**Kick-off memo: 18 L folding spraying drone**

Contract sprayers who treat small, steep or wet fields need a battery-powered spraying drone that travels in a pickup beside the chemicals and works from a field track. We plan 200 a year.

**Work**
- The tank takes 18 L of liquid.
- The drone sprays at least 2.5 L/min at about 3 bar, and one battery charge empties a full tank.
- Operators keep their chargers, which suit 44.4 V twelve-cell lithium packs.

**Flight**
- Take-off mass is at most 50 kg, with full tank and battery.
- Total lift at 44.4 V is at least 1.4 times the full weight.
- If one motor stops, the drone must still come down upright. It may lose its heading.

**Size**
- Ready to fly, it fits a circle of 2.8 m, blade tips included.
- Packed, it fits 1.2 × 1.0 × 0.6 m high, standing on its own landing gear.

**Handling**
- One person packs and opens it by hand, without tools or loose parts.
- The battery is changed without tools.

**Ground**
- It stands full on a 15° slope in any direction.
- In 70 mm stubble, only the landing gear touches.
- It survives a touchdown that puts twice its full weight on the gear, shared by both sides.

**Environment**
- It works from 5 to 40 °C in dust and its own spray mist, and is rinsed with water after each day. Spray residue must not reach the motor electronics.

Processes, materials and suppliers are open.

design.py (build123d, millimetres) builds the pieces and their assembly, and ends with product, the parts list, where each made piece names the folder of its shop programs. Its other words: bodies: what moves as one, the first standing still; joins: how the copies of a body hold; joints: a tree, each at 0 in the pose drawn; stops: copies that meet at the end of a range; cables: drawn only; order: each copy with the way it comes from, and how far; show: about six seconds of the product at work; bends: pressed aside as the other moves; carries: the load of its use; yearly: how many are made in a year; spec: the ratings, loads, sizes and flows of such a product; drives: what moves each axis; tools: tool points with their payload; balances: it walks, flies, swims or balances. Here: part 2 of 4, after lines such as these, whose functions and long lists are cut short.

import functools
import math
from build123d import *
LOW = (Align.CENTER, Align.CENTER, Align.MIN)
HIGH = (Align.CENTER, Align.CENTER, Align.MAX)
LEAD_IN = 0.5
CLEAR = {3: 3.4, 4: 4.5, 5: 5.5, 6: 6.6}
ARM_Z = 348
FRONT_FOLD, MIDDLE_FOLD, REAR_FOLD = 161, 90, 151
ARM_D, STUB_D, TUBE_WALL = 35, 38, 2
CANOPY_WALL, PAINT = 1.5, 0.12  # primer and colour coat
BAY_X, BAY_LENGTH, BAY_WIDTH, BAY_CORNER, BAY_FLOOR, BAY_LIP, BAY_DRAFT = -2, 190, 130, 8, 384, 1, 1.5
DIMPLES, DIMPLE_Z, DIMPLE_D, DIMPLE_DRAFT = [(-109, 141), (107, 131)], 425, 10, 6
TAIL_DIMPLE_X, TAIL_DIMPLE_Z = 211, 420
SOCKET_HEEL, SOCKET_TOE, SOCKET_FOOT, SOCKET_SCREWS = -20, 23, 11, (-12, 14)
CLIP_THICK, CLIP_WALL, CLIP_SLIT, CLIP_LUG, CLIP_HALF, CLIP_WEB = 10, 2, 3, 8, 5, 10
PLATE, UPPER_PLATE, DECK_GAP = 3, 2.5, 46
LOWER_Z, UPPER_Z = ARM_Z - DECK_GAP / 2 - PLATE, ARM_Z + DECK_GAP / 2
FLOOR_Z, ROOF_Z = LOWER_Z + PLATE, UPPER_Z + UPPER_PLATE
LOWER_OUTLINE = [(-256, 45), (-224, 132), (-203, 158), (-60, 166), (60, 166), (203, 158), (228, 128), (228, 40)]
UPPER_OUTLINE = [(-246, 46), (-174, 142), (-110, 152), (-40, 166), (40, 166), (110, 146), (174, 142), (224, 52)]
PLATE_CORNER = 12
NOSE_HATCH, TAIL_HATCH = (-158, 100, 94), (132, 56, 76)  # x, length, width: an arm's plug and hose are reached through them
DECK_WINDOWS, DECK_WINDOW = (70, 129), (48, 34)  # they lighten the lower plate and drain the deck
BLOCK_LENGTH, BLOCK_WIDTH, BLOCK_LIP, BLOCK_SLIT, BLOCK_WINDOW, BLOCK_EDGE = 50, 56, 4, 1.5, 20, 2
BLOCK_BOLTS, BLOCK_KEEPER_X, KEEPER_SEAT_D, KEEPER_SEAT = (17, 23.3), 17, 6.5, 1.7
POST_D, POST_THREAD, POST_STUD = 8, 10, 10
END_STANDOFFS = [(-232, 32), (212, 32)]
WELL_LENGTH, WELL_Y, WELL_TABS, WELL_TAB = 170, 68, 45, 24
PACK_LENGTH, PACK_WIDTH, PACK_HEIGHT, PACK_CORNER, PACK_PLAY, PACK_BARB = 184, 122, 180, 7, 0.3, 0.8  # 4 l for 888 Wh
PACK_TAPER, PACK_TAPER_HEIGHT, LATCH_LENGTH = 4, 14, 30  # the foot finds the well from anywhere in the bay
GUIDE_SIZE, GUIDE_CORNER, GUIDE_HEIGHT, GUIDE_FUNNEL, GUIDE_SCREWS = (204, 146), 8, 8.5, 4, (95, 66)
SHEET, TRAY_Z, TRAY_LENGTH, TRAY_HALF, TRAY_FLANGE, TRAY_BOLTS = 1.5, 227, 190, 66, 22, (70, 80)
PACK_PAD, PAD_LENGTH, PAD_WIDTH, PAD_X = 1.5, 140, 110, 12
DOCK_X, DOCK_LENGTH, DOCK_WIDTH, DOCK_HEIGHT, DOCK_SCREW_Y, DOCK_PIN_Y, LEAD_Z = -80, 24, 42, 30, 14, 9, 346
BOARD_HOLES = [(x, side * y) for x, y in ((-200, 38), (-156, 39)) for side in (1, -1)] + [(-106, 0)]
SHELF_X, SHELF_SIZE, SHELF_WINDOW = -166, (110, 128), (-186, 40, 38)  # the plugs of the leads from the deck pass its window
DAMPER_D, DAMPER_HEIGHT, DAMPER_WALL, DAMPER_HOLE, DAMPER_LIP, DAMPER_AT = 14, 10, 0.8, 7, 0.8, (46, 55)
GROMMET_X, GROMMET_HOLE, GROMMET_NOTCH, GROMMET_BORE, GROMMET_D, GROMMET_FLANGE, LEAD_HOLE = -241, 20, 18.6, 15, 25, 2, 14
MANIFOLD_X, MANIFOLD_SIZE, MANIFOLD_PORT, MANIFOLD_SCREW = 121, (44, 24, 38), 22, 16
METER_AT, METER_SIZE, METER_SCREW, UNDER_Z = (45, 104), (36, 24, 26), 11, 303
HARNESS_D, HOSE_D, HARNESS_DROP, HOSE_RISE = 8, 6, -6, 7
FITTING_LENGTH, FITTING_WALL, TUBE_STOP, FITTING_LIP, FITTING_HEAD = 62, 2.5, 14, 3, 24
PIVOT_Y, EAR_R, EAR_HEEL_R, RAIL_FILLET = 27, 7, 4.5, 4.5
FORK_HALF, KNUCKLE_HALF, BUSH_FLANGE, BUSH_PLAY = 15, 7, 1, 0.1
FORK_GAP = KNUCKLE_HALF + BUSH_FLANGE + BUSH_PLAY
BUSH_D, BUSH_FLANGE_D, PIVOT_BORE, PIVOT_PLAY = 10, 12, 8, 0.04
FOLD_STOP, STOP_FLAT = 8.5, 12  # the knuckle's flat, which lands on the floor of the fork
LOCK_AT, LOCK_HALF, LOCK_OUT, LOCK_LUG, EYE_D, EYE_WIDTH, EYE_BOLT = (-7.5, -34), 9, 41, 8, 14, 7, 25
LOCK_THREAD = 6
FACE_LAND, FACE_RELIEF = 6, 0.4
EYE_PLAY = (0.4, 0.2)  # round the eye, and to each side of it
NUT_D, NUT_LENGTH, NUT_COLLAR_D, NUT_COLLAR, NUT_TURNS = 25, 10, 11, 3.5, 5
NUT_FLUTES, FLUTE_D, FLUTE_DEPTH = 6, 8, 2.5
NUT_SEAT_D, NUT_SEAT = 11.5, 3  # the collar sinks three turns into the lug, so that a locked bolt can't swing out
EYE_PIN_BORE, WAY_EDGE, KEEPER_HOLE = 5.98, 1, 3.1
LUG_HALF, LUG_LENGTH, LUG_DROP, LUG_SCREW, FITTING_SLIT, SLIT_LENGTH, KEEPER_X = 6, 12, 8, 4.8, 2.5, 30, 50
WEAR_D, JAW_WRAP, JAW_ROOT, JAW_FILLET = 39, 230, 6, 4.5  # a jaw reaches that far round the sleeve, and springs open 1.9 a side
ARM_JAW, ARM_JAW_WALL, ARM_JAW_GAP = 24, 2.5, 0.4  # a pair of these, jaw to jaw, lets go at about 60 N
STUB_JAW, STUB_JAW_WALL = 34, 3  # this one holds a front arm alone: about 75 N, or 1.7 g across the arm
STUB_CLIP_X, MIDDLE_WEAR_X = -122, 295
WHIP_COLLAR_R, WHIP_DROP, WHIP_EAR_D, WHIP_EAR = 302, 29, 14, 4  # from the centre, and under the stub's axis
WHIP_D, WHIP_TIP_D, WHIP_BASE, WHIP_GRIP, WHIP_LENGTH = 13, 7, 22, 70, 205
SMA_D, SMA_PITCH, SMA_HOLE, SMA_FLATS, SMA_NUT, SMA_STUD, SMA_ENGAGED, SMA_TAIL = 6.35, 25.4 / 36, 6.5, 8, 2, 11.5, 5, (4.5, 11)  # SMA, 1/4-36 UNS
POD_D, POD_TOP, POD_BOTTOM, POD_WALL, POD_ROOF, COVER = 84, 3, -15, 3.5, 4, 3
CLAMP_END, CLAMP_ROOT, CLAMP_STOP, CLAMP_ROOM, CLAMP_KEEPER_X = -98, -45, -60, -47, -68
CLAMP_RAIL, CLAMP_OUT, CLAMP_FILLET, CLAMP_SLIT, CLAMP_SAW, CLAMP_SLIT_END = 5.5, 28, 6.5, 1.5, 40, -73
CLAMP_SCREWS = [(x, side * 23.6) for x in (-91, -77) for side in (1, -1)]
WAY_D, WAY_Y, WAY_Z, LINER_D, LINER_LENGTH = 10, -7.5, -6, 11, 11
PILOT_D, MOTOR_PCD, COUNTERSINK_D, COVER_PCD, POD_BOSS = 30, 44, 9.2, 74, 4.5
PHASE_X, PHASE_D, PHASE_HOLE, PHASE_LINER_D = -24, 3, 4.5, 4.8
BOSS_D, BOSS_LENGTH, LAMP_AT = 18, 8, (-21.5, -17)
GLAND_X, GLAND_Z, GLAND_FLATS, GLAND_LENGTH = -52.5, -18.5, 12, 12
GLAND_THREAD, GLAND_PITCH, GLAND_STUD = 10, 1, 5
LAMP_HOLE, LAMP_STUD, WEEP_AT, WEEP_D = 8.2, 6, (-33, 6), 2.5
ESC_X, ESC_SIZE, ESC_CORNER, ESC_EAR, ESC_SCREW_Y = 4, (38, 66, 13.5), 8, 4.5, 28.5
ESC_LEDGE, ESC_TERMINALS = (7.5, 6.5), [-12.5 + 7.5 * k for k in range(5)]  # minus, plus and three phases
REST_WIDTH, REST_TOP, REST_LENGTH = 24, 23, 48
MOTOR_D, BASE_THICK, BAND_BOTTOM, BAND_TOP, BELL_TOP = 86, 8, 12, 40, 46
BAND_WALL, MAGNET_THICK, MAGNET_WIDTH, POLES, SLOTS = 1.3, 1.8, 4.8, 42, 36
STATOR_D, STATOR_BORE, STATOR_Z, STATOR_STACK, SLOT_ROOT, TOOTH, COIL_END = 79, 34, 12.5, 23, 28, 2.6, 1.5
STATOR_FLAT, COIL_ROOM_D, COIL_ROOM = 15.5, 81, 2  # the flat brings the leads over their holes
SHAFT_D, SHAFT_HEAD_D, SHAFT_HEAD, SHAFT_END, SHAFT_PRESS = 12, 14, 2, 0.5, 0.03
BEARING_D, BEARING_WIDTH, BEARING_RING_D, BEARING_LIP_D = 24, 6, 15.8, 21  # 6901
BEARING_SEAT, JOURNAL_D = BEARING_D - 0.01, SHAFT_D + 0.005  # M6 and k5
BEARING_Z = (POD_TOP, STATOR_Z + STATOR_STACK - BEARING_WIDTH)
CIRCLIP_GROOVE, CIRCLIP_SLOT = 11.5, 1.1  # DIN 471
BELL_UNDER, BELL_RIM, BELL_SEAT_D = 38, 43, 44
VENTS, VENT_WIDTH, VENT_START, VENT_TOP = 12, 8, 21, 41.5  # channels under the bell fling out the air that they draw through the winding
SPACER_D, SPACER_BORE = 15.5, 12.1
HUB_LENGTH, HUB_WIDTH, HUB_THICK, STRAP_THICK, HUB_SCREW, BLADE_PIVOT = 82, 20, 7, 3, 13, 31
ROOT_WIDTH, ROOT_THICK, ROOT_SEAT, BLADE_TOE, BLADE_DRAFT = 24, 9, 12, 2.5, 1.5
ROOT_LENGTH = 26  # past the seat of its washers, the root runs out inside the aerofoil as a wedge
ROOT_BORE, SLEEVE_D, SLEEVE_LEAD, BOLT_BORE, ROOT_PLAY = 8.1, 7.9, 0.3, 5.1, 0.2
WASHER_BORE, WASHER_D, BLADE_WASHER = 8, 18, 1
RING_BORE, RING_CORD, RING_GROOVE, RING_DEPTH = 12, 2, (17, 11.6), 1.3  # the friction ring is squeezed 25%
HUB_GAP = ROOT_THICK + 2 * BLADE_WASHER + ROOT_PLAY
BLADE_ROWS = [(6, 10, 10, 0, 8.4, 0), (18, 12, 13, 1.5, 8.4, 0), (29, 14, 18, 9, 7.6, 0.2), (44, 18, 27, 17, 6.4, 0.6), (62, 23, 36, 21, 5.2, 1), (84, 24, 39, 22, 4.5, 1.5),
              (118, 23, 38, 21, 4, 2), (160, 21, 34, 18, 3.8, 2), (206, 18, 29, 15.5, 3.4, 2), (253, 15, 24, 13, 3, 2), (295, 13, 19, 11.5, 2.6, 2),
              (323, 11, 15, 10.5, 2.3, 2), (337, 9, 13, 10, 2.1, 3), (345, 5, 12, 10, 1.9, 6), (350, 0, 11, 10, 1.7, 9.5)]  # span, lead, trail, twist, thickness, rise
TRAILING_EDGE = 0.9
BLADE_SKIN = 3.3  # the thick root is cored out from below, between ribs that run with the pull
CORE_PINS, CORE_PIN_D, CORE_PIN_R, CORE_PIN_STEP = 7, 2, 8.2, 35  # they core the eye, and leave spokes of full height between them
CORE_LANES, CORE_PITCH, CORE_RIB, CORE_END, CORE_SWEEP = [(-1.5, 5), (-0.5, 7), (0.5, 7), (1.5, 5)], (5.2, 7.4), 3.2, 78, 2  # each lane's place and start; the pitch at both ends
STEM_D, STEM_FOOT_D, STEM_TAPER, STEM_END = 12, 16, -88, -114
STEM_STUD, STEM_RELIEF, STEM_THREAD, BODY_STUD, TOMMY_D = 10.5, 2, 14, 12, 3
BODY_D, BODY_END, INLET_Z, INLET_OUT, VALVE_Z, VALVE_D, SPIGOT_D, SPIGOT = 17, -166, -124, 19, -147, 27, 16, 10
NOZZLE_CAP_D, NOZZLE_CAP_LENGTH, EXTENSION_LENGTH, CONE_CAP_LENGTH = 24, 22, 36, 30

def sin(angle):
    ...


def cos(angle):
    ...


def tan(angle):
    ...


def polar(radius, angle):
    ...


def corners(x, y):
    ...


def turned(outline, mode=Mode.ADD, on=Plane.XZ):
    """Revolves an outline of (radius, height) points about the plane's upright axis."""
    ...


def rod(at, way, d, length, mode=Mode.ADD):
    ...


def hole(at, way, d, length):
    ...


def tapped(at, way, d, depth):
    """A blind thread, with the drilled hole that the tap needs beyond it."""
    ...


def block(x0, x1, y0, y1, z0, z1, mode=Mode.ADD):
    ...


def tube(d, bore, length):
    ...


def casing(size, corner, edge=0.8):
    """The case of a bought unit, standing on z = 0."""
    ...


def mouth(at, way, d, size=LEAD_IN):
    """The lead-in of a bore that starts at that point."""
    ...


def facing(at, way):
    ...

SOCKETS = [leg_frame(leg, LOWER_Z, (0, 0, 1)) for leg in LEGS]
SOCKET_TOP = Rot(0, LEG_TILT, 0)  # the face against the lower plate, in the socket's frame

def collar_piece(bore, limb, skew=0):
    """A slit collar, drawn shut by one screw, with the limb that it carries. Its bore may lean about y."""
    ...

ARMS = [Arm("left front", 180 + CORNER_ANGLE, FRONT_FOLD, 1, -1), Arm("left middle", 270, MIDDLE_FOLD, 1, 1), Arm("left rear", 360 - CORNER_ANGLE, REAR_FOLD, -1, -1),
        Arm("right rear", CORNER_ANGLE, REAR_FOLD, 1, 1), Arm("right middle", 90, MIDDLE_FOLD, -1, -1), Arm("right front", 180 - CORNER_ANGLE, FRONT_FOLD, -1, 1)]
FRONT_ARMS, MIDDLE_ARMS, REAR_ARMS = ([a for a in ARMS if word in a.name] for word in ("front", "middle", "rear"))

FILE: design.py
def sleeve_section(r, rails, blend):
    """A round sleeve with rails (direction, half width, height) blended on, across the arm."""
    with BuildSketch(Plane.YZ, mode=Mode.PRIVATE) as section:
        Circle(r)
        for angle, half, out in rails:
            Rectangle(out, 2 * half, rotation=angle, align=(Align.MIN, Align.CENTER))
        roots = [Vector(math.sqrt(r * r - half * half), side * half).rotate(Axis.Z, angle) for angle, half, out in rails for side in (1, -1)]
        fillet([section.vertices().sort_by_distance(p)[0] for p in roots], blend)
    return section.sketch


def add_length(section, x0, x1):
    extrude(Pos(x0, 0, 0) * section, amount=abs(x1 - x0), dir=(math.copysign(1, x1 - x0), 0, 0))


def add_tube_clamp(d, way):
    """The slit end of a hinge fitting, which lies on that side of the split plane."""
    r, end = d / 2 + FITTING_WALL, way * FITTING_LENGTH
    add_length(sleeve_section(r, [(-90, LUG_HALF, r + LUG_DROP)], RAIL_FILLET), end, end - way * LUG_LENGTH)
    hole((end, 0, 0), (-way, 0, 0), d, FITTING_LENGTH - TUBE_STOP)
    hole((end, 0, 0), (-way, 0, 0), d - 2 * FITTING_LIP, FITTING_LENGTH)
    mouth((end, 0, 0), (-way, 0, 0), d)
    mouth((0, 0, 0), (way, 0, 0), d - 2 * FITTING_LIP, WAY_EDGE)  # harness and hose bend round this edge when the arm folds
    with BuildSketch(mode=Mode.PRIVATE) as slit, Locations((end, 0)):
        SlotOverall(2 * SLIT_LENGTH, FITTING_SLIT)
    extrude(slit.sketch, amount=-2 * r, mode=Mode.SUBTRACT)
    screw_at = (end - way * LUG_LENGTH / 2, 0, -r - LUG_SCREW)
    hole(screw_at, (0, -1, 0), CLEAR[3], LUG_HALF + 2)
    hole(screw_at, (0, 1, 0), 3, LUG_HALF + 2)
    hole((way * KEEPER_X, 0, 0), (0, -1, 0), 3, r + 1)


def ear_outline(way, flat):
    """The plan of a pivot ear that stands out of the split plane toward -way, and of the rail behind it."""
    inner, outer = PIVOT_Y - EAR_R, PIVOT_Y + EAR_R
    with BuildSketch(mode=Mode.PRIVATE) as ear:
        with BuildLine():
            Polyline((0, 0), (0, inner), (-way * (EAR_R - EAR_HEEL_R), inner))
            JernArc((-way * (EAR_R - EAR_HEEL_R), inner), (-way, 0), EAR_HEEL_R, -way * 90)
            Line((-way * EAR_R, inner + EAR_HEEL_R), (-way * EAR_R, PIVOT_Y))
            JernArc((-way * EAR_R, PIVOT_Y), (0, 1), EAR_R, -way * 90)
            Polyline((0, outer), *flat, (way * FITTING_HEAD, 22.5), (way * FITTING_HEAD, 0), (0, 0))
        make_face()
    return ear.sketch


@functools.cache
def fork_fitting(fold):
    """The root half of a hinge. The floor of its fork stops the arm at that angle."""
    r = STUB_D / 2 + FITTING_WALL
    with BuildPart() as fitting:
        add_length(sleeve_section(r, [(0, FORK_HALF, 40), (180, LOCK_HALF, 50)], RAIL_FILLET), -FITTING_HEAD, 0)
        block(0, EAR_R, PIVOT_Y - EAR_R, 40, -FORK_HALF, FORK_HALF)
        with BuildSketch() as plan:
            Polygon((0, 0), (-FITTING_HEAD, 0), (-FITTING_HEAD, -r - 2), (2 * LOCK_AT[0], -LOCK_OUT), (0, -LOCK_OUT), align=None)
            fillet(plan.vertices().group_by(Axis.Y)[0], 4)
            add(ear_outline(-1, [(-EAR_R, PIVOT_Y + EAR_R)]))
        extrude(amount=40, both=True, mode=Mode.INTERSECT)
        rod((0, 0, 0), (-1, 0, 0), 2 * r, FITTING_LENGTH)
        add_tube_clamp(STUB_D, -1)
        with Locations(Pos(0, PIVOT_Y, 0) * Rot(0, 0, fold - 180) * Pos(0, -FOLD_STOP, 0)):
            Box(60, 30, 2 * FORK_GAP, align=(Align.CENTER, Align.MIN, Align.CENTER), mode=Mode.SUBTRACT)
        block(1, -FITTING_HEAD - 1, LOCK_AT[1] + EYE_D / 2 + EYE_PLAY[0], -50, -EYE_WIDTH / 2 - EYE_PLAY[1], EYE_WIDTH / 2 + EYE_PLAY[1], Mode.SUBTRACT)
        hole((0, PIVOT_Y, -20), (0, 0, 1), PIVOT_BORE, 40)
        hole((*LOCK_AT, -20), (0, 0, 1), EYE_PIN_BORE, 40)
    return fitting.part


@functools.cache
def make_left_arm_fitting():
    r, flat = ARM_D / 2 + FITTING_WALL, PIVOT_Y + FOLD_STOP
    with BuildPart() as fitting:
        add_length(sleeve_section(r, [(0, KNUCKLE_HALF, 40)], RAIL_FILLET), 0, FITTING_HEAD)
        add_length(sleeve_section(r, [(180, LOCK_HALF, LOCK_OUT)], RAIL_FILLET), 0, LOCK_LUG)
        block(-EAR_R, 0, PIVOT_Y - EAR_R, 40, -KNUCKLE_HALF, KNUCKLE_HALF)
        with BuildSketch():
            Polygon((0, 0), (0, -LOCK_OUT), (FITTING_HEAD, -LOCK_OUT), (FITTING_HEAD, 0), align=None)
            add(ear_outline(1, [(STOP_FLAT / 2, flat), (STOP_FLAT, flat)]))
        extrude(amount=40, both=True, mode=Mode.INTERSECT)
        rod((0, 0, 0), (1, 0, 0), 2 * r, FITTING_LENGTH)
        add_tube_clamp(ARM_D, 1)
        block(-1, LOCK_LUG + 1, LOCK_AT[1] + LOCK_THREAD / 2, -50, -LOCK_THREAD / 2 - EYE_PLAY[1], LOCK_THREAD / 2 + EYE_PLAY[1], Mode.SUBTRACT)
        block(-1, FACE_RELIEF, -FACE_LAND, -50, -30, 30, Mode.SUBTRACT)
        hole((LOCK_LUG, LOCK_AT[1], 0), (-1, 0, 0), NUT_SEAT_D, NUT_SEAT)
        hole((0, PIVOT_Y, -20), (0, 0, 1), BUSH_D, 40)
    return fitting.part


def make_left_root_fitting():
    return fork_fitting(FRONT_FOLD)


def make_right_root_fitting():
    return mirror(make_left_root_fitting(), about=Plane.XZ)


def make_left_short_fold_fitting():
    return fork_fitting(REAR_FOLD)


def make_right_short_fold_fitting():
    return mirror(make_left_short_fold_fitting(), about=Plane.XZ)


def make_right_arm_fitting():
    return mirror(make_left_arm_fitting(), about=Plane.XZ)


BUSH_PRESS = 0.03
BUSH_OUTLINE = [(BUSH_FLANGE_D / 2, BUSH_FLANGE), (BUSH_FLANGE_D / 2, 0), (BUSH_D / 2 + BUSH_PRESS / 2, 0), (BUSH_D / 2 + BUSH_PRESS / 2, 0.8 - KNUCKLE_HALF), (BUSH_D / 2 - 0.3, 0.3 - KNUCKLE_HALF)]


def make_hinge_bush():
    with BuildPart() as bush:
        turned([(PIVOT_BORE / 2, BUSH_FLANGE), *BUSH_OUTLINE, (PIVOT_BORE / 2, BUSH_OUTLINE[-1][1])])
    return bush.part


def make_eye_bolt():
    with BuildPart() as bolt:
        Cylinder(EYE_D / 2, EYE_WIDTH)
        rod((0, 0, 0), (1, 0, 0), LOCK_THREAD, EYE_BOLT)
        Cylinder(LOCK_THREAD / 2 + 0.025, EYE_WIDTH, mode=Mode.SUBTRACT)
    return bolt.part


NUT_OUTLINE = [(NUT_COLLAR_D / 2, 0), (NUT_COLLAR_D / 2, NUT_COLLAR), (NUT_D / 2 - 0.8, NUT_COLLAR), (NUT_D / 2, NUT_COLLAR + 0.8), (NUT_D / 2, NUT_LENGTH - 0.8), (NUT_D / 2 - 0.8, NUT_LENGTH)]
FLUTES = [polar((NUT_D + FLUTE_D) / 2 - FLUTE_DEPTH, 360 * k / NUT_FLUTES) for k in range(NUT_FLUTES)]


def make_lock_nut():
    with BuildPart() as nut:
        turned([(LOCK_THREAD / 2, 0), *NUT_OUTLINE, (LOCK_THREAD / 2, NUT_LENGTH)])
        for x, y in FLUTES:
            hole((x, y, 0), (0, 0, 1), FLUTE_D, NUT_LENGTH)
    return nut.part


def clip_jaw(gap, length, wall):
    """A thin C that snaps over the wear sleeve of a folded arm, that far along x, on its web. The round ends of the C lead the sleeve in."""
    r = WEAR_D / 2 + wall
    with BuildPart() as jaw:
        with BuildSketch(Plane.XY.offset(-CLIP_THICK / 2)) as section:
            SlotArc(Edge.make_three_point_arc(*[Vector(gap, 0) + polar(r - wall / 2, 180 + side * JAW_WRAP / 2) for side in (-1, 0, 1)]), wall)
            with Locations((gap - r - JAW_ROOT, 0)):
                Rectangle(JAW_ROOT + wall, CLIP_WEB, align=(Align.MIN, Align.CENTER))
            fillet([section.vertices().sort_by_distance((gap - r, side * CLIP_WEB / 2))[0] for side in (1, -1)], JAW_FILLET)
        extrude(amount=length)
        block(0, gap - r - JAW_ROOT, -CLIP_WEB / 2, CLIP_WEB / 2, -CLIP_THICK / 2, CLIP_THICK / 2)
    return jaw.part


FRONT_SKEW = 180 - FRONT_FOLD
STUB_CLIP_GAP = PIVOT_Y + PIVOT_Y * cos(FRONT_SKEW) - STUB_CLIP_X * sin(FRONT_SKEW)
FRONT_WEAR_X = -STUB_CLIP_X * cos(FRONT_SKEW) - PIVOT_Y * sin(FRONT_SKEW) - CLIP_THICK / 2
# The left clip is the right one turned over, with its lug on top
STUB_CLIPS = [a.hinge * Location(Plane((STUB_CLIP_X, 0, 0), x_dir=(0, a.hand, 0), z_dir=(-1, 0, 0))) * Rot(0, FRONT_SKEW, 0) for a in FRONT_ARMS]
WEAR_LENGTH = 2 * ARM_JAW
ARM_CLIP_AT = (REAR_ARMS[1].outer.inverse() * MIDDLE_ARMS[1].outer * Pos(MIDDLE_WEAR_X, 0, 0)).position
ARM_CLIPS = [a.outer * Location(Plane((ARM_CLIP_AT.X + side * (ARM_JAW + (ARM_JAW_GAP - CLIP_THICK) / 2), 0, 0), x_dir=(0, 0, -side * a.hand), z_dir=(-side, 0, 0))) for a in REAR_ARMS for side in (1, -1)]


def make_stub_clip():
    """It stands square to the folded arm, and askew on the stub."""
    return collar_piece(STUB_D, clip_jaw(STUB_CLIP_GAP, STUB_JAW, STUB_JAW_WALL), FRONT_SKEW)


def make_arm_clip():
    return collar_piece(ARM_D, Rot(0, 0, 90) * clip_jaw(abs(ARM_CLIP_AT.Y), ARM_JAW, ARM_JAW_WALL))


def make_wear_sleeve():
    return tube(WEAR_D, ARM_D, WEAR_LENGTH)


def make_short_wear_sleeve():
    return tube(WEAR_D, ARM_D, STUB_JAW)


# The frames of collar and jack have z along the stub, and y down
WHIP_COLLARS = [Rot(0, 0, a.heading) * Location(Plane((WHIP_COLLAR_R, 0, ARM_Z), x_dir=(0, -1, 0), z_dir=(1, 0, 0))) for a in REAR_ARMS]
WHIP_JACKS = [place * Pos(0, WHIP_DROP, -CLIP_THICK / 2) for place in WHIP_COLLARS]


def make_antenna_collar():
    """The ear under the stub is the panel for the antenna's jack."""
    with BuildPart() as ear:
        with BuildSketch(Plane.XY.offset(-CLIP_THICK / 2)):
            SlotCenterPoint((0, WHIP_DROP / 2), (0, WHIP_DROP), WHIP_EAR_D)
            with Locations((0, WHIP_DROP)):
                Circle(SMA_HOLE / 2, mode=Mode.SUBTRACT)
        extrude(amount=WHIP_EAR)
    return collar_piece(STUB_D, ear.part)


def make_antenna_jack():
    """The origin is on the shoulder that bears on the panel; the coaxial lead is crimped in its tail."""
    with BuildPart() as jack:
        with BuildSketch():
            RegularPolygon(SMA_FLATS / 2, 6, major_radius=False)
        extrude(amount=-SMA_NUT)
        rod((0, 0, 0), (0, 0, -1), *SMA_TAIL)
        rod((0, 0, 0), (0, 0, 1), SMA_D, SMA_STUD)
    return jack.part


def make_whip_antenna():
    """The origin is the mouth of its plug."""
    r, tip = WHIP_D / 2, WHIP_TIP_D / 2
    with BuildPart() as whip:
        turned([(0, 0), (r - 1.5, 0), (r - 1.5, 7), (r, 9), (r, WHIP_BASE), (0, WHIP_BASE)])
        hole((0, 0, 0), (0, 0, 1), SMA_D, SMA_ENGAGED + 1)
        turned([(0, -r - 1), (r - 2, -r - 1), (r + 0.2, 1 - r), (r + 0.2, r + 4), (r, r + 5), (r - 0.5, WHIP_GRIP), (tip + 0.5, WHIP_LENGTH * 0.7), (tip, WHIP_LENGTH - 2), (tip - 1.5, WHIP_LENGTH), (0, WHIP_LENGTH)],
               on=Plane((0, 0, WHIP_BASE), x_dir=(1, 0, 0), z_dir=(0, 0, 1)))
        rod((-r - 0.8, 0, WHIP_BASE), (1, 0, 0), 3.5, WHIP_D + 1.6)  # the knuckle's rivet
    return whip.part


# ---------------------------------------------------------------- motor mount and motor

MOTOR_SCREWS = [polar(MOTOR_PCD / 2, angle) for angle in (45, 135, 225, 315)]
COVER_SCREWS = [polar(COVER_PCD / 2, angle) for angle in (0, 120, 240)]
COVER_Z, BOSS_Z = POD_BOTTOM - COVER, POD_BOTTOM - COVER - BOSS_LENGTH
ROOF_UNDER = POD_TOP - POD_ROOF
ESC_SCREWS, PHASE_HOLES = [(ESC_X, side * ESC_SCREW_Y) for side in (1, -1)], [(PHASE_X, y) for y in ESC_TERMINALS[2:]]
GLAND_SEAT_X = GLAND_X - GLAND_FLATS / 2 - 1.5
COVER_HOLES = [(*WEEP_AT, WEEP_D), (*LAMP_AT, LAMP_HOLE)] + [(x, y, CLEAR[3]) for x, y in COVER_SCREWS]
COVER_THREAD = 8


def make_motor_mount():
    r = ARM_D / 2 + FITTING_WALL
    with BuildPart() as mount:
        with BuildSketch(Plane.XY.offset(POD_BOTTOM)) as pod:
            Circle(POD_D / 2)
            with Locations((CLAMP_ROOT, 0)):
                Rectangle(-CLAMP_ROOT, 2 * CLAMP_OUT, align=(Align.MIN, Align.CENTER))
            fillet(pod.vertices().filter_by(lambda v: CLAMP_ROOT + 1 < v.X < 0), 20)
        extrude(amount=POD_TOP - POD_BOTTOM)
        add_length(sleeve_section(r, [(0, CLAMP_RAIL, CLAMP_OUT), (180, CLAMP_RAIL, CLAMP_OUT)], CLAMP_FILLET), CLAMP_END, CLAMP_ROOT)
        with BuildSketch(Plane.XY.offset(POD_BOTTOM)) as pocket:
            Circle(POD_D / 2 - POD_WALL)
            with Locations(*COVER_SCREWS):
                Circle(POD_BOSS, mode=Mode.SUBTRACT)
            fillet([v for v in pocket.vertices() if abs(math.hypot(v.X, v.Y) - POD_D / 2 + POD_WALL) < 0.01], RAIL_FILLET)
        extrude(amount=POD_TOP - POD_BOTTOM - POD_ROOF, mode=Mode.SUBTRACT)
        hole((CLAMP_END, 0, 0), (1, 0, 0), ARM_D, CLAMP_STOP - CLAMP_END)
        hole((CLAMP_END, 0, 0), (1, 0, 0), ARM_D - 2 * FITTING_WALL, CLAMP_ROOM - CLAMP_END)
        mouth((CLAMP_END, 0, 0), (1, 0, 0), ARM_D)
        hole((CLAMP_ROOM, WAY_Y, WAY_Z), (1, 0, 0), WAY_D, 15)
        hole((CLAMP_KEEPER_X, 0, 0), (0, 0, -1), 3, r + 1)
        block(GLAND_SEAT_X, CLAMP_ROOT + 1, -r, r, -r - 1, GLAND_Z, Mode.SUBTRACT)
        hole((GLAND_X, 0, 0), (0, 0, -1), GLAND_THREAD, r)  # the hose leaves here unbroken, and never enters the pod
        for side in (1, -1):
            with BuildSketch(), Locations((CLAMP_SLIT_END - CLAMP_SAW / 2, side * (ARM_D / 2 - 2 + CLAMP_SAW / 2))):
                SlotCenterToCenter(CLAMP_SAW, CLAMP_SAW)
            extrude(amount=CLAMP_SLIT / 2, both=True, mode=Mode.SUBTRACT)
        for x, y in CLAMP_SCREWS:
            hole((x, y, CLAMP_RAIL), (0, 0, 1), 6, 10)
            hole((x, y, 0), (0, 0, 1), CLEAR[3], CLAMP_RAIL)
            hole((x, y, 0), (0, 0, -1), 3, 10)
        for x, y, d in [(0, 0, PILOT_D)] + [(x, y, d) for spots, d in ((PHASE_HOLES, PHASE_HOLE), (MOTOR_SCREWS, CLEAR[4]), (ESC_SCREWS, 3)) for x, y in spots]:
            hole((x, y, POD_TOP), (0, 0, -1), d, POD_ROOF)
        for x, y in MOTOR_SCREWS:
            mouth((x, y, ROOF_UNDER), (0, 0, 1), CLEAR[4], (COUNTERSINK_D - CLEAR[4]) / 2)
        mouth((0, 0, POD_TOP), (0, 0, -1), PILOT_D)
        for x, y in COVER_SCREWS:
            tapped((x, y, POD_BOTTOM), (0, 0, 1), 3, COVER_THREAD)
    return mount.part


COVER_OUTLINE = [(BOSS_D / 2 - 1, BOSS_Z), (BOSS_D / 2, BOSS_Z + 1), (BOSS_D / 2, COVER_Z), (POD_D / 2 - 1.5, COVER_Z), (POD_D / 2, COVER_Z + 1.5), (POD_D / 2, POD_BOTTOM)]


def make_mount_cover():
    with BuildPart() as cover:
        turned([(4, BOSS_Z), *COVER_OUTLINE, (4, POD_BOTTOM)])
        for x, y, d in COVER_HOLES:
            hole((x, y, COVER_Z), (0, 0, 1), d, COVER)
    return cover.part


def rest_section():
    r = ARM_D / 2 + FITTING_WALL
    with BuildSketch() as section:
        with Locations((0, REST_TOP)):
            RectangleRounded(REST_WIDTH, REST_TOP - 8, 2, align=(Align.CENTER, Align.MAX))
        Circle(r, mode=Mode.SUBTRACT)
        with Locations((0, r - 3)):
            Rectangle(2 * r, 2 * r, align=(Align.CENTER, Align.MAX), mode=Mode.SUBTRACT)
    return section.sketch


def make_blade_rest():
    with BuildPart() as rest:
        extrude(rest_section(), amount=REST_LENGTH)
    return rest.part


def make_cable_liner():
    """Keeps the harness off the edges of its way into the mount."""
    return tube(LINER_D, HARNESS_D, LINER_LENGTH)


PHASE_LINER_LENGTH = POD_ROOF + BASE_THICK - COIL_ROOM


def make_phase_liner():
    """Seals a phase lead in the motor's base and the pod's roof, and keeps it off their edges."""
    return tube(PHASE_LINER_D, PHASE_D, PHASE_LINER_LENGTH)


def make_speed_controller():
    """Hangs under the pod's roof, which cools it: z points down. With the cover off, a straight driver reaches its terminals."""
    (wide, long, high), (ledge, deep) = ESC_SIZE, ESC_LEDGE
    with BuildPart() as unit:
        add(casing(ESC_SIZE, ESC_CORNER))
        block(-wide, ledge - wide / 2, 4 - ESC_TERMINALS[0], -4 - ESC_TERMINALS[-1], deep, high, Mode.SUBTRACT)
        for y in ESC_TERMINALS:
            rod(((ledge - wide) / 2, -y, deep), (0, 0, 1), 5.5, 3.5)
        for side in (1, -1):
            block(-4, 4, side * (ESC_SCREW_Y - 4), side * long, ESC_EAR, high, Mode.SUBTRACT)
            hole((0, side * ESC_SCREW_Y, 0), (0, 0, 1), CLEAR[3], ESC_EAR)
    return unit.part


def make_hose_gland():
    """The origin is on its seat under the mount's neck."""
    r = GLAND_FLATS / 2
    with BuildPart() as gland:
        turned([(0, GLAND_STUD), (GLAND_THREAD / 2, GLAND_STUD), (GLAND_THREAD / 2, -5), (r - 0.3, -5), (r - 0.3, 2 - GLAND_LENGTH), (r - 2, -GLAND_LENGTH), (0, -GLAND_LENGTH)])
        for z, high in ((0, 2.5), (-4.5, 4.5)):
            with BuildSketch(Plane.XY.offset(z)):
                RegularPolygon(r, 6, major_radius=False, rotation=30)
            extrude(amount=-high)
        hole((0, 0, GLAND_STUD), (0, 0, -1), HOSE_D, GLAND_STUD + GLAND_LENGTH)
    return gland.part


def make_navigation_lamp():
    with BuildPart() as lamp:
        turned([(0, LAMP_STUD), (4, LAMP_STUD), (4, 0), (5, 0), (5, -2), (3.5, -2), (3, -5), (1.5, -6.5), (0, -7)])
    return lamp.part


BASE_TOP, TUBE_TOP, STATOR_SHOULDER = POD_TOP + BASE_THICK, STATOR_Z + STATOR_STACK, STATOR_BORE / 2 + 1.5
BASE_UNDER = [(PILOT_D / 2 - 0.02 - LEAD_IN, 0), (PILOT_D / 2 - 0.02, LEAD_IN), (PILOT_D / 2 - 0.02, POD_TOP), (POD_D / 2 - LEAD_IN, POD_TOP), (POD_D / 2, POD_TOP + LEAD_IN)]
BASE_OVER = [(STATOR_BORE / 2 - 0.02 - LEAD_IN, TUBE_TOP), (STATOR_BORE / 2 - 0.02, TUBE_TOP - LEAD_IN), (STATOR_BORE / 2 - 0.02, STATOR_Z), (STATOR_SHOULDER, STATOR_Z),
             (STATOR_SHOULDER, BASE_TOP), (POD_D / 2 - LEAD_IN, BASE_TOP), (POD_D / 2, BASE_TOP - LEAD_IN)]


def make_motor_base():
    with BuildPart() as base:
        turned([(BEARING_LIP_D / 2, 0), *BASE_UNDER, *BASE_OVER[::-1], (BEARING_LIP_D / 2, TUBE_TOP)])
        for z, way, depth in ((0, 1, BEARING_Z[0] + BEARING_WIDTH), (TUBE_TOP, -1, BEARING_WIDTH)):
            hole((0, 0, z), (0, 0, way), BEARING_SEAT, depth)
            mouth((0, 0, z), (0, 0, way), BEARING_SEAT)
        turned([(STATOR_SHOULDER, BASE_TOP), (COIL_ROOM_D / 2, BASE_TOP), (COIL_ROOM_D / 2, BASE_TOP - COIL_ROOM), (STATOR_SHOULDER, BASE_TOP - COIL_ROOM)], Mode.SUBTRACT)
        block(STATOR_FLAT - 0.02, STATOR_BORE, -STATOR_BORE, STATOR_BORE, STATOR_Z, TUBE_TOP, Mode.SUBTRACT)
        for x, y, d in [(x, y, PHASE_HOLE) for x, y in PHASE_HOLES] + [(x, y, 4) for x, y in MOTOR_SCREWS]:
            hole((x, y, POD_TOP), (0, 0, 1), d, BASE_THICK)
    return base.part


def make_stator_core():
    with BuildPart() as core:
        with BuildSketch(Plane.XY.offset(STATOR_Z)):
            Circle(STATOR_D / 2)
            Circle(STATOR_D / 2 - 1.2, mode=Mode.SUBTRACT)
            with PolarLocations(STATOR_D / 2, SLOTS, 180 / SLOTS):
                Rectangle(4, 1.6, mode=Mode.SUBTRACT)
            Circle(SLOT_ROOT)
            with PolarLocations(SLOT_ROOT - 1, SLOTS):
                Rectangle(STATOR_D / 2 - SLOT_ROOT + 0.2, TOOTH, align=(Align.MIN, Align.CENTER))
            Circle(STATOR_BORE / 2, mode=Mode.SUBTRACT)
            with Locations((STATOR_FLAT, 0)):
                Rectangle(3, STATOR_BORE / 2, align=(Align.MIN, Align.CENTER))
        extrude(amount=STATOR_STACK)
    return core.part


LINKS_Z = STATOR_Z - COIL_END - 0.5


def make_stator_winding():
    """One coil on each tooth, joined underneath by the ring of phase links."""
    with BuildPart() as coil:
        with BuildSketch(Plane.YZ.offset(SLOT_ROOT + 0.3)), Locations((0, STATOR_Z + STATOR_STACK / 2)):
            Rectangle(TOOTH + 2, STATOR_STACK + 2 * COIL_END)
            Rectangle(TOOTH, STATOR_STACK, mode=Mode.SUBTRACT)
        extrude(amount=STATOR_D / 2 - SLOT_ROOT - 1.8)
    with BuildPart() as winding:
        with PolarLocations(0, SLOTS):
            add(coil.part)
        turned([(SLOT_ROOT - 5.5, LINKS_Z), (SLOT_ROOT + 3.5, LINKS_Z), (SLOT_ROOT + 3.5, STATOR_Z - 0.5), (SLOT_ROOT - 5.5, STATOR_Z - 0.5)])
    return winding.part


def make_magnet_ring():
    inner = MOTOR_D / 2 - BAND_WALL
    with BuildPart() as ring:
        turned([(inner, BAND_BOTTOM), (MOTOR_D / 2, BAND_BOTTOM), (MOTOR_D / 2, BAND_TOP), (inner, BAND_TOP)])
        with BuildSketch(Plane.XY.offset(STATOR_Z)), PolarLocations(inner - MAGNET_THICK, POLES):
            Rectangle(MAGNET_THICK + 0.5, MAGNET_WIDTH, align=(Align.MIN, Align.CENTER))
        extrude(amount=STATOR_STACK)
    return ring.part


BELL_SPIGOT = MOTOR_D / 2 - BAND_WALL - 0.02
BELL_BELOW = [(BEARING_RING_D / 2 - 0.2, TUBE_TOP), (BEARING_RING_D / 2 - 0.2, BELL_UNDER), (BELL_SPIGOT - LEAD_IN, BELL_UNDER), (BELL_SPIGOT, BELL_UNDER + LEAD_IN), (BELL_SPIGOT, BAND_TOP), (MOTOR_D / 2, BAND_TOP)]
BELL_ABOVE = [(BELL_SEAT_D / 2, BELL_TOP), (MOTOR_D / 2 - LEAD_IN, BELL_RIM), (MOTOR_D / 2, BELL_RIM - LEAD_IN)]


def make_motor_bell():
    with BuildPart() as bell:
        turned([(SHAFT_D / 2, TUBE_TOP), *BELL_BELOW, *BELL_ABOVE[::-1], (SHAFT_D / 2, BELL_TOP)])
        mouth((0, 0, BELL_TOP), (0, 0, -1), SHAFT_D)
        with BuildSketch(Plane.XY.offset(BELL_UNDER)), PolarLocations(VENT_START + MOTOR_D / 4, VENTS):
            SlotCenterToCenter(MOTOR_D / 2, VENT_WIDTH)
        extrude(amount=VENT_TOP - BELL_UNDER, mode=Mode.SUBTRACT)
        for side in (1, -1):
            hole((side * HUB_SCREW, 0, BELL_UNDER), (0, 0, 1), 4, BELL_TOP - BELL_UNDER)
    return bell.part


SHAFT_OUTLINE = [(SHAFT_D / 2 - LEAD_IN, SHAFT_END), (JOURNAL_D / 2, SHAFT_END + LEAD_IN), (JOURNAL_D / 2, TUBE_TOP), (SHAFT_D / 2 + SHAFT_PRESS / 2, TUBE_TOP + 1), (SHAFT_D / 2 + SHAFT_PRESS / 2, BELL_TOP),
                 (SHAFT_HEAD_D / 2 - 0.03, BELL_TOP), (SHAFT_HEAD_D / 2 - 0.03, BELL_TOP + SHAFT_HEAD)]


def make_motor_shaft():
    with BuildPart() as shaft:
        turned([(0, SHAFT_END), *SHAFT_OUTLINE, (0, BELL_TOP + SHAFT_HEAD)])
        turned([(CIRCLIP_GROOVE / 2, POD_TOP), (SHAFT_D, POD_TOP), (SHAFT_D, POD_TOP - CIRCLIP_SLOT), (CIRCLIP_GROOVE / 2, POD_TOP - CIRCLIP_SLOT)], Mode.SUBTRACT)
    return shaft.part


def make_bearing_inner_ring():
    return tube(BEARING_RING_D, SHAFT_D, BEARING_WIDTH)


SPACER_LENGTH = BEARING_Z[1] - BEARING_Z[0] - BEARING_WIDTH


def make_bearing_spacer():
    """While the shaft is pressed in, it backs the upper inner ring up on the lower one, so that no force goes through the balls."""
    return tube(SPACER_D, SPACER_BORE, SPACER_LENGTH)


def make_bearing_outer_ring():
    with BuildPart() as ring:
        inner, outer = BEARING_RING_D / 2 + 0.04, BEARING_D / 2
        turned([(inner, 0.3), (outer - 2, 0.3), (outer - 2, 0), (outer, 0), (outer, BEARING_WIDTH), (outer - 2, BEARING_WIDTH), (outer - 2, BEARING_WIDTH - 0.3), (inner, BEARING_WIDTH - 0.3)])
    return ring.part


def make_circlip():
    inner, lug, gap, wide = CIRCLIP_GROOVE / 2, 3.3, 3.3, 3.4
    across = (gap + wide) / 2
    with BuildPart() as ring:
        with BuildSketch():
            with Locations((0, 0.36)):
                Circle(inner + 1.44)
            with Locations((-across, -0.6 * inner), (across, -0.6 * inner)):
                Rectangle(wide, inner + lug, align=(Align.CENTER, Align.MAX))
            Circle(inner + lug, mode=Mode.INTERSECT)
            Circle(inner, mode=Mode.SUBTRACT)
            Rectangle(gap, inner + 2 * lug, align=(Align.CENTER, Align.MAX), mode=Mode.SUBTRACT)
            with Locations((-across, -6.5), (across, -6.5)):
                Circle(0.85, mode=Mode.SUBTRACT)
        extrude(amount=1)
    return ring.part

# ---------------------------------------------------------------- propeller

HUB_PILLAR = BLADE_PIVOT - ROOT_WIDTH / 2 / cos(BLADE_TOE) - HUB_WIDTH / 2 * tan(BLADE_TOE)  # its corners stop the folded blades
STRAP_Z = BELL_TOP + HUB_THICK + HUB_GAP


def make_propeller_hub():
    with BuildPart() as hub:
        with BuildSketch():
            SlotOverall(HUB_LENGTH, HUB_WIDTH)
        extrude(amount=HUB_THICK)
        block(-HUB_PILLAR, HUB_PILLAR, -HUB_WIDTH / 2, HUB_WIDTH / 2, HUB_THICK, HUB_THICK + HUB_GAP)
        hole((0, 0, 0), (0, 0, 1), SHAFT_HEAD_D, HUB_THICK + HUB_GAP)
        mouth((0, 0, 0), (0, 0, 1), SHAFT_HEAD_D)
        for side in (1, -1):
            hole((side * HUB_SCREW, 0, 0), (0, 0, 1), CLEAR[4], HUB_THICK + HUB_GAP)
            hole((side * BLADE_PIVOT, 0, 0), (0, 0, 1), 5, HUB_THICK)
    return hub.part


STRAP_HOLES = [(0, 0, 8)] + [(side * x, 0, d) for x, d in ((HUB_SCREW, CLEAR[4]), (BLADE_PIVOT, BOLT_BORE)) for side in (1, -1)]


def make_hub_strap():
    with BuildPart() as strap:
        with BuildSketch():
            SlotOverall(HUB_LENGTH, HUB_WIDTH)
        extrude(amount=STRAP_THICK)
        for x, y, d in STRAP_HOLES:
            hole((x, y, 0), (0, 0, 1), d, STRAP_THICK)
    return strap.part


def blade_point(row, along, over):
    """A point of that section: along runs from the leading edge (0) to the trailing edge (1), over is the height above the camber line, square to the chord."""
    span, lead, trail, twist, thick, rise = row
    camber = 0.035 * max(lead + trail - 2 * BLADE_ROWS[1][1], 0) * 4 * along * (1 - along)
    y, z = lead - along * (lead + trail), camber + over
    return Vector(span, y * cos(twist) - z * sin(twist), rise + y * sin(twist) + z * cos(twist))


def blade_section(row):
    stations = [1 - cos(angle) for angle in range(0, 91, 10)]
    half = [TRAILING_EDGE / 2 * t + (row[4] - 0.35 * TRAILING_EDGE) * 1.3 * math.sqrt(t) * (1 - t) for t in stations]
    points = [blade_point(row, t, h) for t, h in zip(stations, half)][::-1] + [blade_point(row, t, -h) for t, h in zip(stations[1:], half[1:])]
    skin = Edge.make_spline(points, parameters=list(range(len(points))))
    return Wire([skin, Edge.make_line(points[-1], points[0])])


def blade_rows():
    """The rows at gentle steps, on smooth curves through the given ones."""
    curves = [Edge.make_spline([Vector(row[0], row[k], row[k + 1]) for row in BLADE_ROWS], parameters=[row[0] for row in BLADE_ROWS], scale=False) for k in (1, 3, 4)]
    spans = [*range(BLADE_ROWS[0][0], 100, 9), *range(110, 310, 18), *range(320, 340, 7), *range(BLADE_ROWS[-1][0] - 9, BLADE_ROWS[-1][0] + 1, 3)]
    points = [[Vector(curve.geom_adaptor().Value(span)) for curve in curves] for span in spans]
    return [(span, a.Y, a.Z, b.Y, b.Z, c.Z) for span, (a, b, c) in zip(spans, points)]


def blade_root():
    with BuildPart() as root:
        for z in (-ROOT_THICK / 2, 0, ROOT_THICK / 2):
            draft = abs(z) * tan(BLADE_DRAFT)
            with BuildSketch(Plane.XY.offset(z)):
                Circle(ROOT_WIDTH / 2 - draft)
                Rectangle(ROOT_LENGTH + 1, ROOT_WIDTH - 2 * draft, align=(Align.MIN, Align.CENTER))
        loft(ruled=True)
        with BuildSketch(Plane.XZ):
            half = [(-ROOT_WIDTH, ROOT_THICK / 2), (ROOT_SEAT, ROOT_THICK / 2)]
            Polygon(*[(x, -z) for x, z in half], (ROOT_LENGTH, 0), *half[::-1], align=None)
        extrude(amount=ROOT_WIDTH, both=True, mode=Mode.INTERSECT)
    return root.part


def ring_groove():
    return Pos(0, 0, ROOT_THICK / 2 - RING_DEPTH) * tube(*RING_GROOVE, RING_DEPTH)


@functools.cache
def solid_blade():
    with BuildPart() as blade:
        add(blade_root())
        add(Solid.make_loft([blade_section(row) for row in blade_rows()]))
    return blade.part


@functools.cache
def blade_cores():
    """The steel that reaches up into the root, to one skin under its top."""
    fan, draft = (CORE_PINS - 1) * CORE_PIN_STEP, ROOT_THICK * tan(BLADE_DRAFT)
    with BuildPart() as cores:
        for lane, start in CORE_LANES:
            for z, grow in ((-ROOT_THICK, draft), (ROOT_THICK, -draft)):
                with BuildSketch(Plane.XY.offset(z)) as plan:
                    ends = [(start - grow, lane * CORE_PITCH[0], CORE_PITCH[0]), (CORE_END + grow, CORE_SWEEP + lane * CORE_PITCH[1], CORE_PITCH[1])]
                    Polygon(*[(x, y + side * ((pitch - CORE_RIB) / 2 + grow)) for side in (-1, 1) for x, y, pitch in ends[::-side]], align=None)
                    fillet(plan.vertices().group_by(Axis.X)[-1], 1.5 + grow)
            loft(ruled=True)
        with PolarLocations(CORE_PIN_R, CORE_PINS, 180 - fan / 2, fan, endpoint=True):
            Cone(CORE_PIN_D / 2 + draft, CORE_PIN_D / 2 - draft, 2 * ROOT_THICK)
        add(Pos(0, 0, -BLADE_SKIN) * solid_blade(), mode=Mode.INTERSECT)
    return cores.part


@functools.cache
def make_ccw_blade():
    with BuildPart() as blade:
        add(solid_blade())
        add(blade_cores(), mode=Mode.SUBTRACT)
        add(ring_groove(), mode=Mode.SUBTRACT)
        Cylinder(ROOT_BORE / 2, 2 * ROOT_THICK, mode=Mode.SUBTRACT)
    return blade.part


def make_cw_blade():
    return mirror(make_ccw_blade(), about=Plane.XZ)


def make_blade_washer():
    return tube(WASHER_D, WASHER_BORE, BLADE_WASHER)


def make_blade_sleeve():
    """The blade swings on it, and the blade bolt clamps it solid between hub and strap."""
    with BuildPart() as sleeve:
        add(tube(SLEEVE_D, BOLT_BORE, HUB_GAP))
        chamfer(sleeve.edges().group_by(Axis.Z)[-1].sort_by(SortBy.LENGTH)[-1], SLEEVE_LEAD)
    return sleeve.part


def make_friction_ring():
    with BuildPart() as ring:
        Torus((RING_BORE + RING_CORD) / 2, RING_CORD / 2)
    return ring.part


# ---------------------------------------------------------------- nozzles

STEM_OUTLINE = [(3.2, BOSS_Z + STEM_STUD), (4, BOSS_Z + STEM_STUD - 0.8), (4, BOSS_Z), (STEM_D / 2, BOSS_Z), (STEM_D / 2, STEM_TAPER), (STEM_FOOT_D / 2, STEM_END + 4), (STEM_FOOT_D / 2, STEM_END)]


def make_nozzle_stem():
    with BuildPart() as stem:
        turned([(0, BOSS_Z + STEM_STUD), *STEM_OUTLINE, (0, STEM_END)])
        turned([(3.2, BOSS_Z), (5, BOSS_Z), (5, BOSS_Z + STEM_RELIEF), (3.2, BOSS_Z + STEM_RELIEF)], Mode.SUBTRACT)
        tapped((0, 0, STEM_END), (0, 0, 1), 8, STEM_THREAD)
        hole((-STEM_D, 0, STEM_TAPER + TOMMY_D), (1, 0, 0), TOMMY_D, 2 * STEM_D)  # for a tommy bar
    return stem.part


def make_nozzle_body():
    with BuildPart() as body:
        turned([(0, STEM_END + BODY_STUD), (4, STEM_END + BODY_STUD), (4, STEM_END), (BODY_D / 2, STEM_END), (BODY_D / 2, VALVE_Z + 10), (BODY_D / 2 + 1, VALVE_Z + 8), (BODY_D / 2 + 1, BODY_END),
                (SPIGOT_D / 2, BODY_END), (SPIGOT_D / 2, BODY_END - SPIGOT), (0, BODY_END - SPIGOT)])
        r = VALVE_D / 2
        turned([(0, 0), (8, 0), (8, 12), (r - 1, 13), (r, 15), (r, 25), (r - 3, 29), (r - 7, 31), (0, 31.5)], on=Plane((0, 0, VALVE_Z), x_dir=(0, 1, 0), z_dir=(0, 0, 1)))
        with Locations(facing((-15, 0, VALVE_Z), (-1, 0, 0))), PolarLocations(r, 8):
            Cylinder(1.2, 10, align=LOW)
        rod((0, 0, INLET_Z), (1, 0, 0), 10, INLET_OUT)
        rod((INLET_OUT - 1.5, 0, INLET_Z), (1, 0, 0), 12, 1.5)
        hole((0, 0, INLET_Z), (1, 0, 0), 4, INLET_OUT)
        hole((0, 0, INLET_Z + 2.5), (0, 0, -1), 5, 60)
    return body.part


def make_nozzle_cap():
    r = NOZZLE_CAP_D / 2
    with BuildPart() as cap:
        turned([(SPIGOT_D / 2, 0), (r - 1, 0), (r, -2), (r, 4 - NOZZLE_CAP_LENGTH), (r - 4, -NOZZLE_CAP_LENGTH), (5, -NOZZLE_CAP_LENGTH), (5, -SPIGOT - 3), (SPIGOT_D / 2, -SPIGOT - 3)])
        with Locations((0, 0, -4)), PolarLocations(r + 0.5, 4):
            Cone(2.6, 1.6, NOZZLE_CAP_LENGTH - 7, align=HIGH)
    return cap.part


def nozzle_tip(length):
    with BuildPart() as tip:
        turned([(2.5, 0), (7.5, 0), (7.5, -3), (4.9, -3), (4.9, 1.5 - length), (3.5, -length), (0.6, -length), (0.6, 2 - length), (2.5, 4 - length)])
        with Locations((0, 0, -length)):
            Box(12, 1.4, 1.4, rotation=(45, 0, 0), mode=Mode.SUBTRACT)
    return tip.part


def make_fan_tip():
    return nozzle_tip(NOZZLE_CAP_LENGTH - SPIGOT + 2)


def make_nozzle_extension():
    with BuildPart() as extension:
        turned([(SPIGOT_D / 2, 0), (12, 0), (12, -12), (8.5, -17), (8.5, -21), (11.5, -25), (11.5, -EXTENSION_LENGTH), (SPIGOT_D / 2, -EXTENSION_LENGTH), (SPIGOT_D / 2, -EXTENSION_LENGTH - SPIGOT),
                (2.5, -EXTENSION_LENGTH - SPIGOT), (2.5, -SPIGOT), (SPIGOT_D / 2, -SPIGOT)])
        with Locations((0, 0, -1)), PolarLocations(12, 4):
            Cone(2.4, 1.6, 10, align=HIGH)
    return extension.part


def make_cone_cap():
    r = NOZZLE_CAP_D / 2
    with BuildPart() as cap:
        turned([(SPIGOT_D / 2, 0), (r, 0), (r, 9 - CONE_CAP_LENGTH), (r - 4, -CONE_CAP_LENGTH), (5, -CONE_CAP_LENGTH), (5, -SPIGOT - 3), (SPIGOT_D / 2, -SPIGOT - 3)])
        with Locations((0, 0, -2)), PolarLocations(r, 8):
            Cylinder(1.1, CONE_CAP_LENGTH - 13, align=HIGH)
    return cap.part


def make_cone_tip():
    return nozzle_tip(CONE_CAP_LENGTH - SPIGOT + 7)


# ---------------------------------------------------------------- centre frame

def spot(place):
    return place.position.X, place.position.Y


def both_sides(points):
    return [(x, side * y) for x, y in points for side in (1, -1)]


ROOT_BOLTS = [spot(a.block * Pos(x, y, 0)) for a in ARMS for x, y in corners(*BLOCK_BOLTS)]
POSTS, STANDOFFS = both_sides(DIMPLES), both_sides(DIMPLES + END_STANDOFFS)
SOCKET_BOLTS = [spot(place * SOCKET_TOP * Pos(u, 0, 0)) for place in SOCKETS for u in SOCKET_SCREWS]
TRAY_SPOTS = [(BAY_X + x, y) for x, y in corners(*TRAY_BOLTS)]
DAMPERS = [(SHELF_X + x, y) for x, y in corners(*DAMPER_AT)]
UNIT_SCREWS = [(MANIFOLD_X + side * MANIFOLD_SCREW, 0) for side in (1, -1)], [(METER_AT[0] + side * METER_SCREW, METER_AT[1]) for side in (1, -1)]
DOCK_SCREWS, GUIDE_SPOTS = both_sides([(DOCK_X, DOCK_SCREW_Y)]), [(BAY_X + x, y) for x, y in corners(*GUIDE_SCREWS)]
LOWER_HOLES = {CLEAR[3]: BOARD_HOLES + UNIT_SCREWS[0] + UNIT_SCREWS[1] + DOCK_SCREWS, CLEAR[4]: ROOT_BOLTS + STANDOFFS + TRAY_SPOTS, CLEAR[5]: SOCKET_BOLTS}
UPPER_HOLES = {CLEAR[3]: GUIDE_SPOTS, CLEAR[4]: ROOT_BOLTS + STANDOFFS + [(TAIL_DIMPLE_X, 0)], DAMPER_HOLE: DAMPERS}
SHELF_HOLES = {DAMPER_HOLE: corners(*DAMPER_AT)}
WELL_SIZE = (PACK_LENGTH + 2 * PACK_PLAY, PACK_WIDTH + 2 * PACK_PLAY)


def frame_plate(outline, thick, windows, holes, tongue=False):
    with BuildPart() as plate:
        with BuildSketch() as plan:
            Polygon(*[(x, -y) for x, y in outline], *outline[::-1], align=None)
            fillet(plan.vertices(), PLATE_CORNER)
            with Locations((BAY_X, 0)):
                RectangleRounded(*WELL_SIZE, PACK_CORNER, mode=Mode.SUBTRACT)
            if tongue:  # carries the battery's socket, high above the water that runs down the well
                with Locations((DOCK_X - 3, 0)):
                    RectangleRounded(DOCK_LENGTH + 6, DOCK_WIDTH, 3)
            with Locations(*[(BAY_X + x, y) for x, y in corners(WELL_TABS, WELL_Y)]):
                SlotCenterToCenter(WELL_TAB - PLATE + 2.6, PLATE + 0.2, mode=Mode.SUBTRACT)
            add(windows, mode=Mode.SUBTRACT)
            for d, spots in holes.items():
                with Locations(*spots):
                    Circle(d / 2, mode=Mode.SUBTRACT)
        extrude(amount=thick)
    return plate.part


def make_lower_plate():
    with BuildSketch() as windows:
        with Locations((MANIFOLD_X, 0)):
            Circle(LEAD_HOLE / 2)
        with Locations(*corners(*DECK_WINDOWS)):
            RectangleRounded(*DECK_WINDOW, 8)
        with Locations((GROMMET_X, 0)):  # the grommet slides out at the nose with its leads still in it
            Circle(GROMMET_HOLE / 2)
            Rectangle(GROMMET_HOLE, GROMMET_NOTCH, align=(Align.MAX, Align.CENTER))
    return frame_plate(LOWER_OUTLINE, PLATE, windows.sketch, LOWER_HOLES, tongue=True)


def make_grommet():
    with BuildPart() as grommet:
        with Locations((0, 0, GROMMET_FLANGE / 2), (0, 0, -PLATE - GROMMET_FLANGE / 2)):
            Cylinder(GROMMET_D / 2, GROMMET_FLANGE)
        fillet(grommet.edges().filter_by(GeomType.CIRCLE), 0.4 * GROMMET_FLANGE)
        Cylinder(GROMMET_HOLE / 2, PLATE, align=HIGH)
        hole((0, 0, GROMMET_FLANGE), (0, 0, -1), GROMMET_BORE, PLATE + 2 * GROMMET_FLANGE)
    return grommet.part


def make_upper_plate():
    with BuildSketch() as windows:
        for x, length, width in (NOSE_HATCH, TAIL_HATCH):
            with Locations((x, 0)):
                RectangleRounded(length, width, 8)
    return frame_plate(UPPER_OUTLINE, UPPER_PLATE, windows.sketch, UPPER_HOLES)


def make_battery_guide():
    """A funnel under the canopy's bay. It leads the pack into the well, and with it the water that would else run over the upper plate to the hatches."""
    with BuildPart() as guide:
        with BuildSketch():
            RectangleRounded(*GUIDE_SIZE, GUIDE_CORNER)
            RectangleRounded(*WELL_SIZE, PACK_CORNER, mode=Mode.SUBTRACT)
        extrude(amount=GUIDE_HEIGHT)
        chamfer(guide.faces().sort_by(Axis.Z)[-1].inner_wires()[0].edges(), GUIDE_FUNNEL)
        with BuildSketch():
            RectangleRounded(LATCH_LENGTH + 10, WELL_SIZE[1] + 2 * (PACK_BARB + PACK_PLAY), 3.5)
        extrude(amount=GUIDE_HEIGHT, mode=Mode.SUBTRACT)
        for x, y in corners(*GUIDE_SCREWS):
            hole((x, y, 0), (0, 0, 1), 3, GUIDE_HEIGHT)
    return guide.part


def make_well_wall():
    with BuildPart() as wall:
        with BuildSketch():
            Rectangle(WELL_LENGTH, DECK_GAP)
            with Locations((-WELL_TABS, 0), (WELL_TABS, 0)):
                Rectangle(WELL_TAB, DECK_GAP + 2 * UPPER_PLATE - 1)
            with Locations(*[(x + side * (WELL_TAB / 2 + 1.6), y) for x, y in corners(WELL_TABS, DECK_GAP / 2) for side in (1, -1)]):
                Circle(1.6, mode=Mode.SUBTRACT)
            with GridLocations(54, 0, 3, 1):
                SlotOverall(42, 22, mode=Mode.SUBTRACT)
        extrude(amount=PLATE)
    return wall.part


def make_root_block():
    end = BLOCK_LENGTH / 2
    with BuildPart() as root:
        Box(BLOCK_LENGTH, BLOCK_WIDTH, DECK_GAP)
        chamfer(root.edges().filter_by(Axis.X), BLOCK_EDGE / 2)
        hole((end, 0, 0), (-1, 0, 0), STUB_D, BLOCK_LENGTH - BLOCK_LIP)
        hole((end, 0, 0), (-1, 0, 0), STUB_D - 2 * TUBE_WALL, BLOCK_LENGTH)
        mouth((end, 0, 0), (-1, 0, 0), STUB_D)
        block(-end, end, 0, BLOCK_WIDTH, -BLOCK_SLIT / 2, BLOCK_SLIT / 2, Mode.SUBTRACT)
        hole((BLOCK_KEEPER_X, 0, DECK_GAP / 2), (0, 0, -1), KEEPER_SEAT_D, KEEPER_SEAT)
        hole((BLOCK_KEEPER_X, 0, 0), (0, 0, 1), 3, DECK_GAP / 2)
        Cylinder(BLOCK_WINDOW / 2, DECK_GAP, mode=Mode.SUBTRACT)
        Cylinder(BLOCK_WINDOW / 2, BLOCK_WIDTH, rotation=(90, 0, 0), mode=Mode.SUBTRACT)
        for x, y in corners(*BLOCK_BOLTS):
            hole((x, y, 0), (0, 0, 1), CLEAR[4], DECK_GAP / 2)
            hole((x, y, 0), (0, 0, -1), 4, DECK_GAP / 2)
    return root.part


def pillar(length):
    with BuildPart() as standoff:
        Cylinder(POST_D / 2, length, align=LOW)
        tapped((0, 0, 0), (0, 0, 1), 4, POST_THREAD)
        tapped((0, 0, length), (0, 0, -1), 4, POST_THREAD)
    return standoff.part


def make_standoff():
    return pillar(DECK_GAP)


TAIL_POST_LENGTH = TAIL_DIMPLE_Z - CANOPY_WALL - ROOF_Z


def make_tail_post():
    return pillar(TAIL_POST_LENGTH)


POST_LENGTH, POST_RELIEF = DIMPLE_Z - CANOPY_WALL - ROOF_Z, 1.6
POST_OUTLINE = [(1.5, -POST_STUD), (2, 0.5 - POST_STUD), (2, 0), (POST_D / 2, 0), (POST_D / 2, POST_LENGTH)]


def make_canopy_post():
    with BuildPart() as post:
        turned([(0, -POST_STUD), *POST_OUTLINE, (0, POST_LENGTH)])
        turned([(1.5, 0), (3, 0), (3, -POST_RELIEF), (1.5, -POST_RELIEF)], Mode.SUBTRACT)
        tapped((0, 0, POST_LENGTH), (0, 0, -1), 4, POST_THREAD)
        hole((-POST_D, 0, POST_LENGTH / 2), (1, 0, 0), TOMMY_D, 2 * POST_D)  # for a tommy bar
    return post.part


def bent_strip(points, thick, length):
    """Sheet bent along that centre line in the XZ plane, with an inside radius of one and a half thicknesses."""
    with BuildPart() as strip:
        with BuildSketch(Plane.XZ):
            with BuildLine():
                FilletPolyline(*points, radius=2 * thick)
            trace(line_width=thick)
        extrude(amount=length / 2, both=True)
    return strip.part


TRAY_RISE, TRAY_OUT = LOWER_Z - TRAY_Z - SHEET, TRAY_HALF + TRAY_FLANGE
TRAY_FLOOR_Z = TRAY_Z + SHEET


def make_battery_tray():
    """Lies with its x across the aircraft and its y toward the nose."""
    half = [(TRAY_HALF, SHEET / 2), (TRAY_HALF, TRAY_RISE + SHEET / 2), (TRAY_OUT, TRAY_RISE + SHEET / 2)]
    with BuildPart() as tray:
        add(bent_strip([(-x, z) for x, z in half[::-1]] + half, SHEET, TRAY_LENGTH))
        for x, y in corners(*TRAY_BOLTS[::-1]):
            hole((x, y, TRAY_RISE), (0, 0, 1), CLEAR[4], SHEET)
    return tray.part


def pad(thick):
    with BuildPart() as part:
        with BuildSketch():
            RectangleRounded(PAD_LENGTH, PAD_WIDTH, 8)
        extrude(amount=thick)
    return part.part


def make_battery_pad():
    return pad(PACK_PAD)
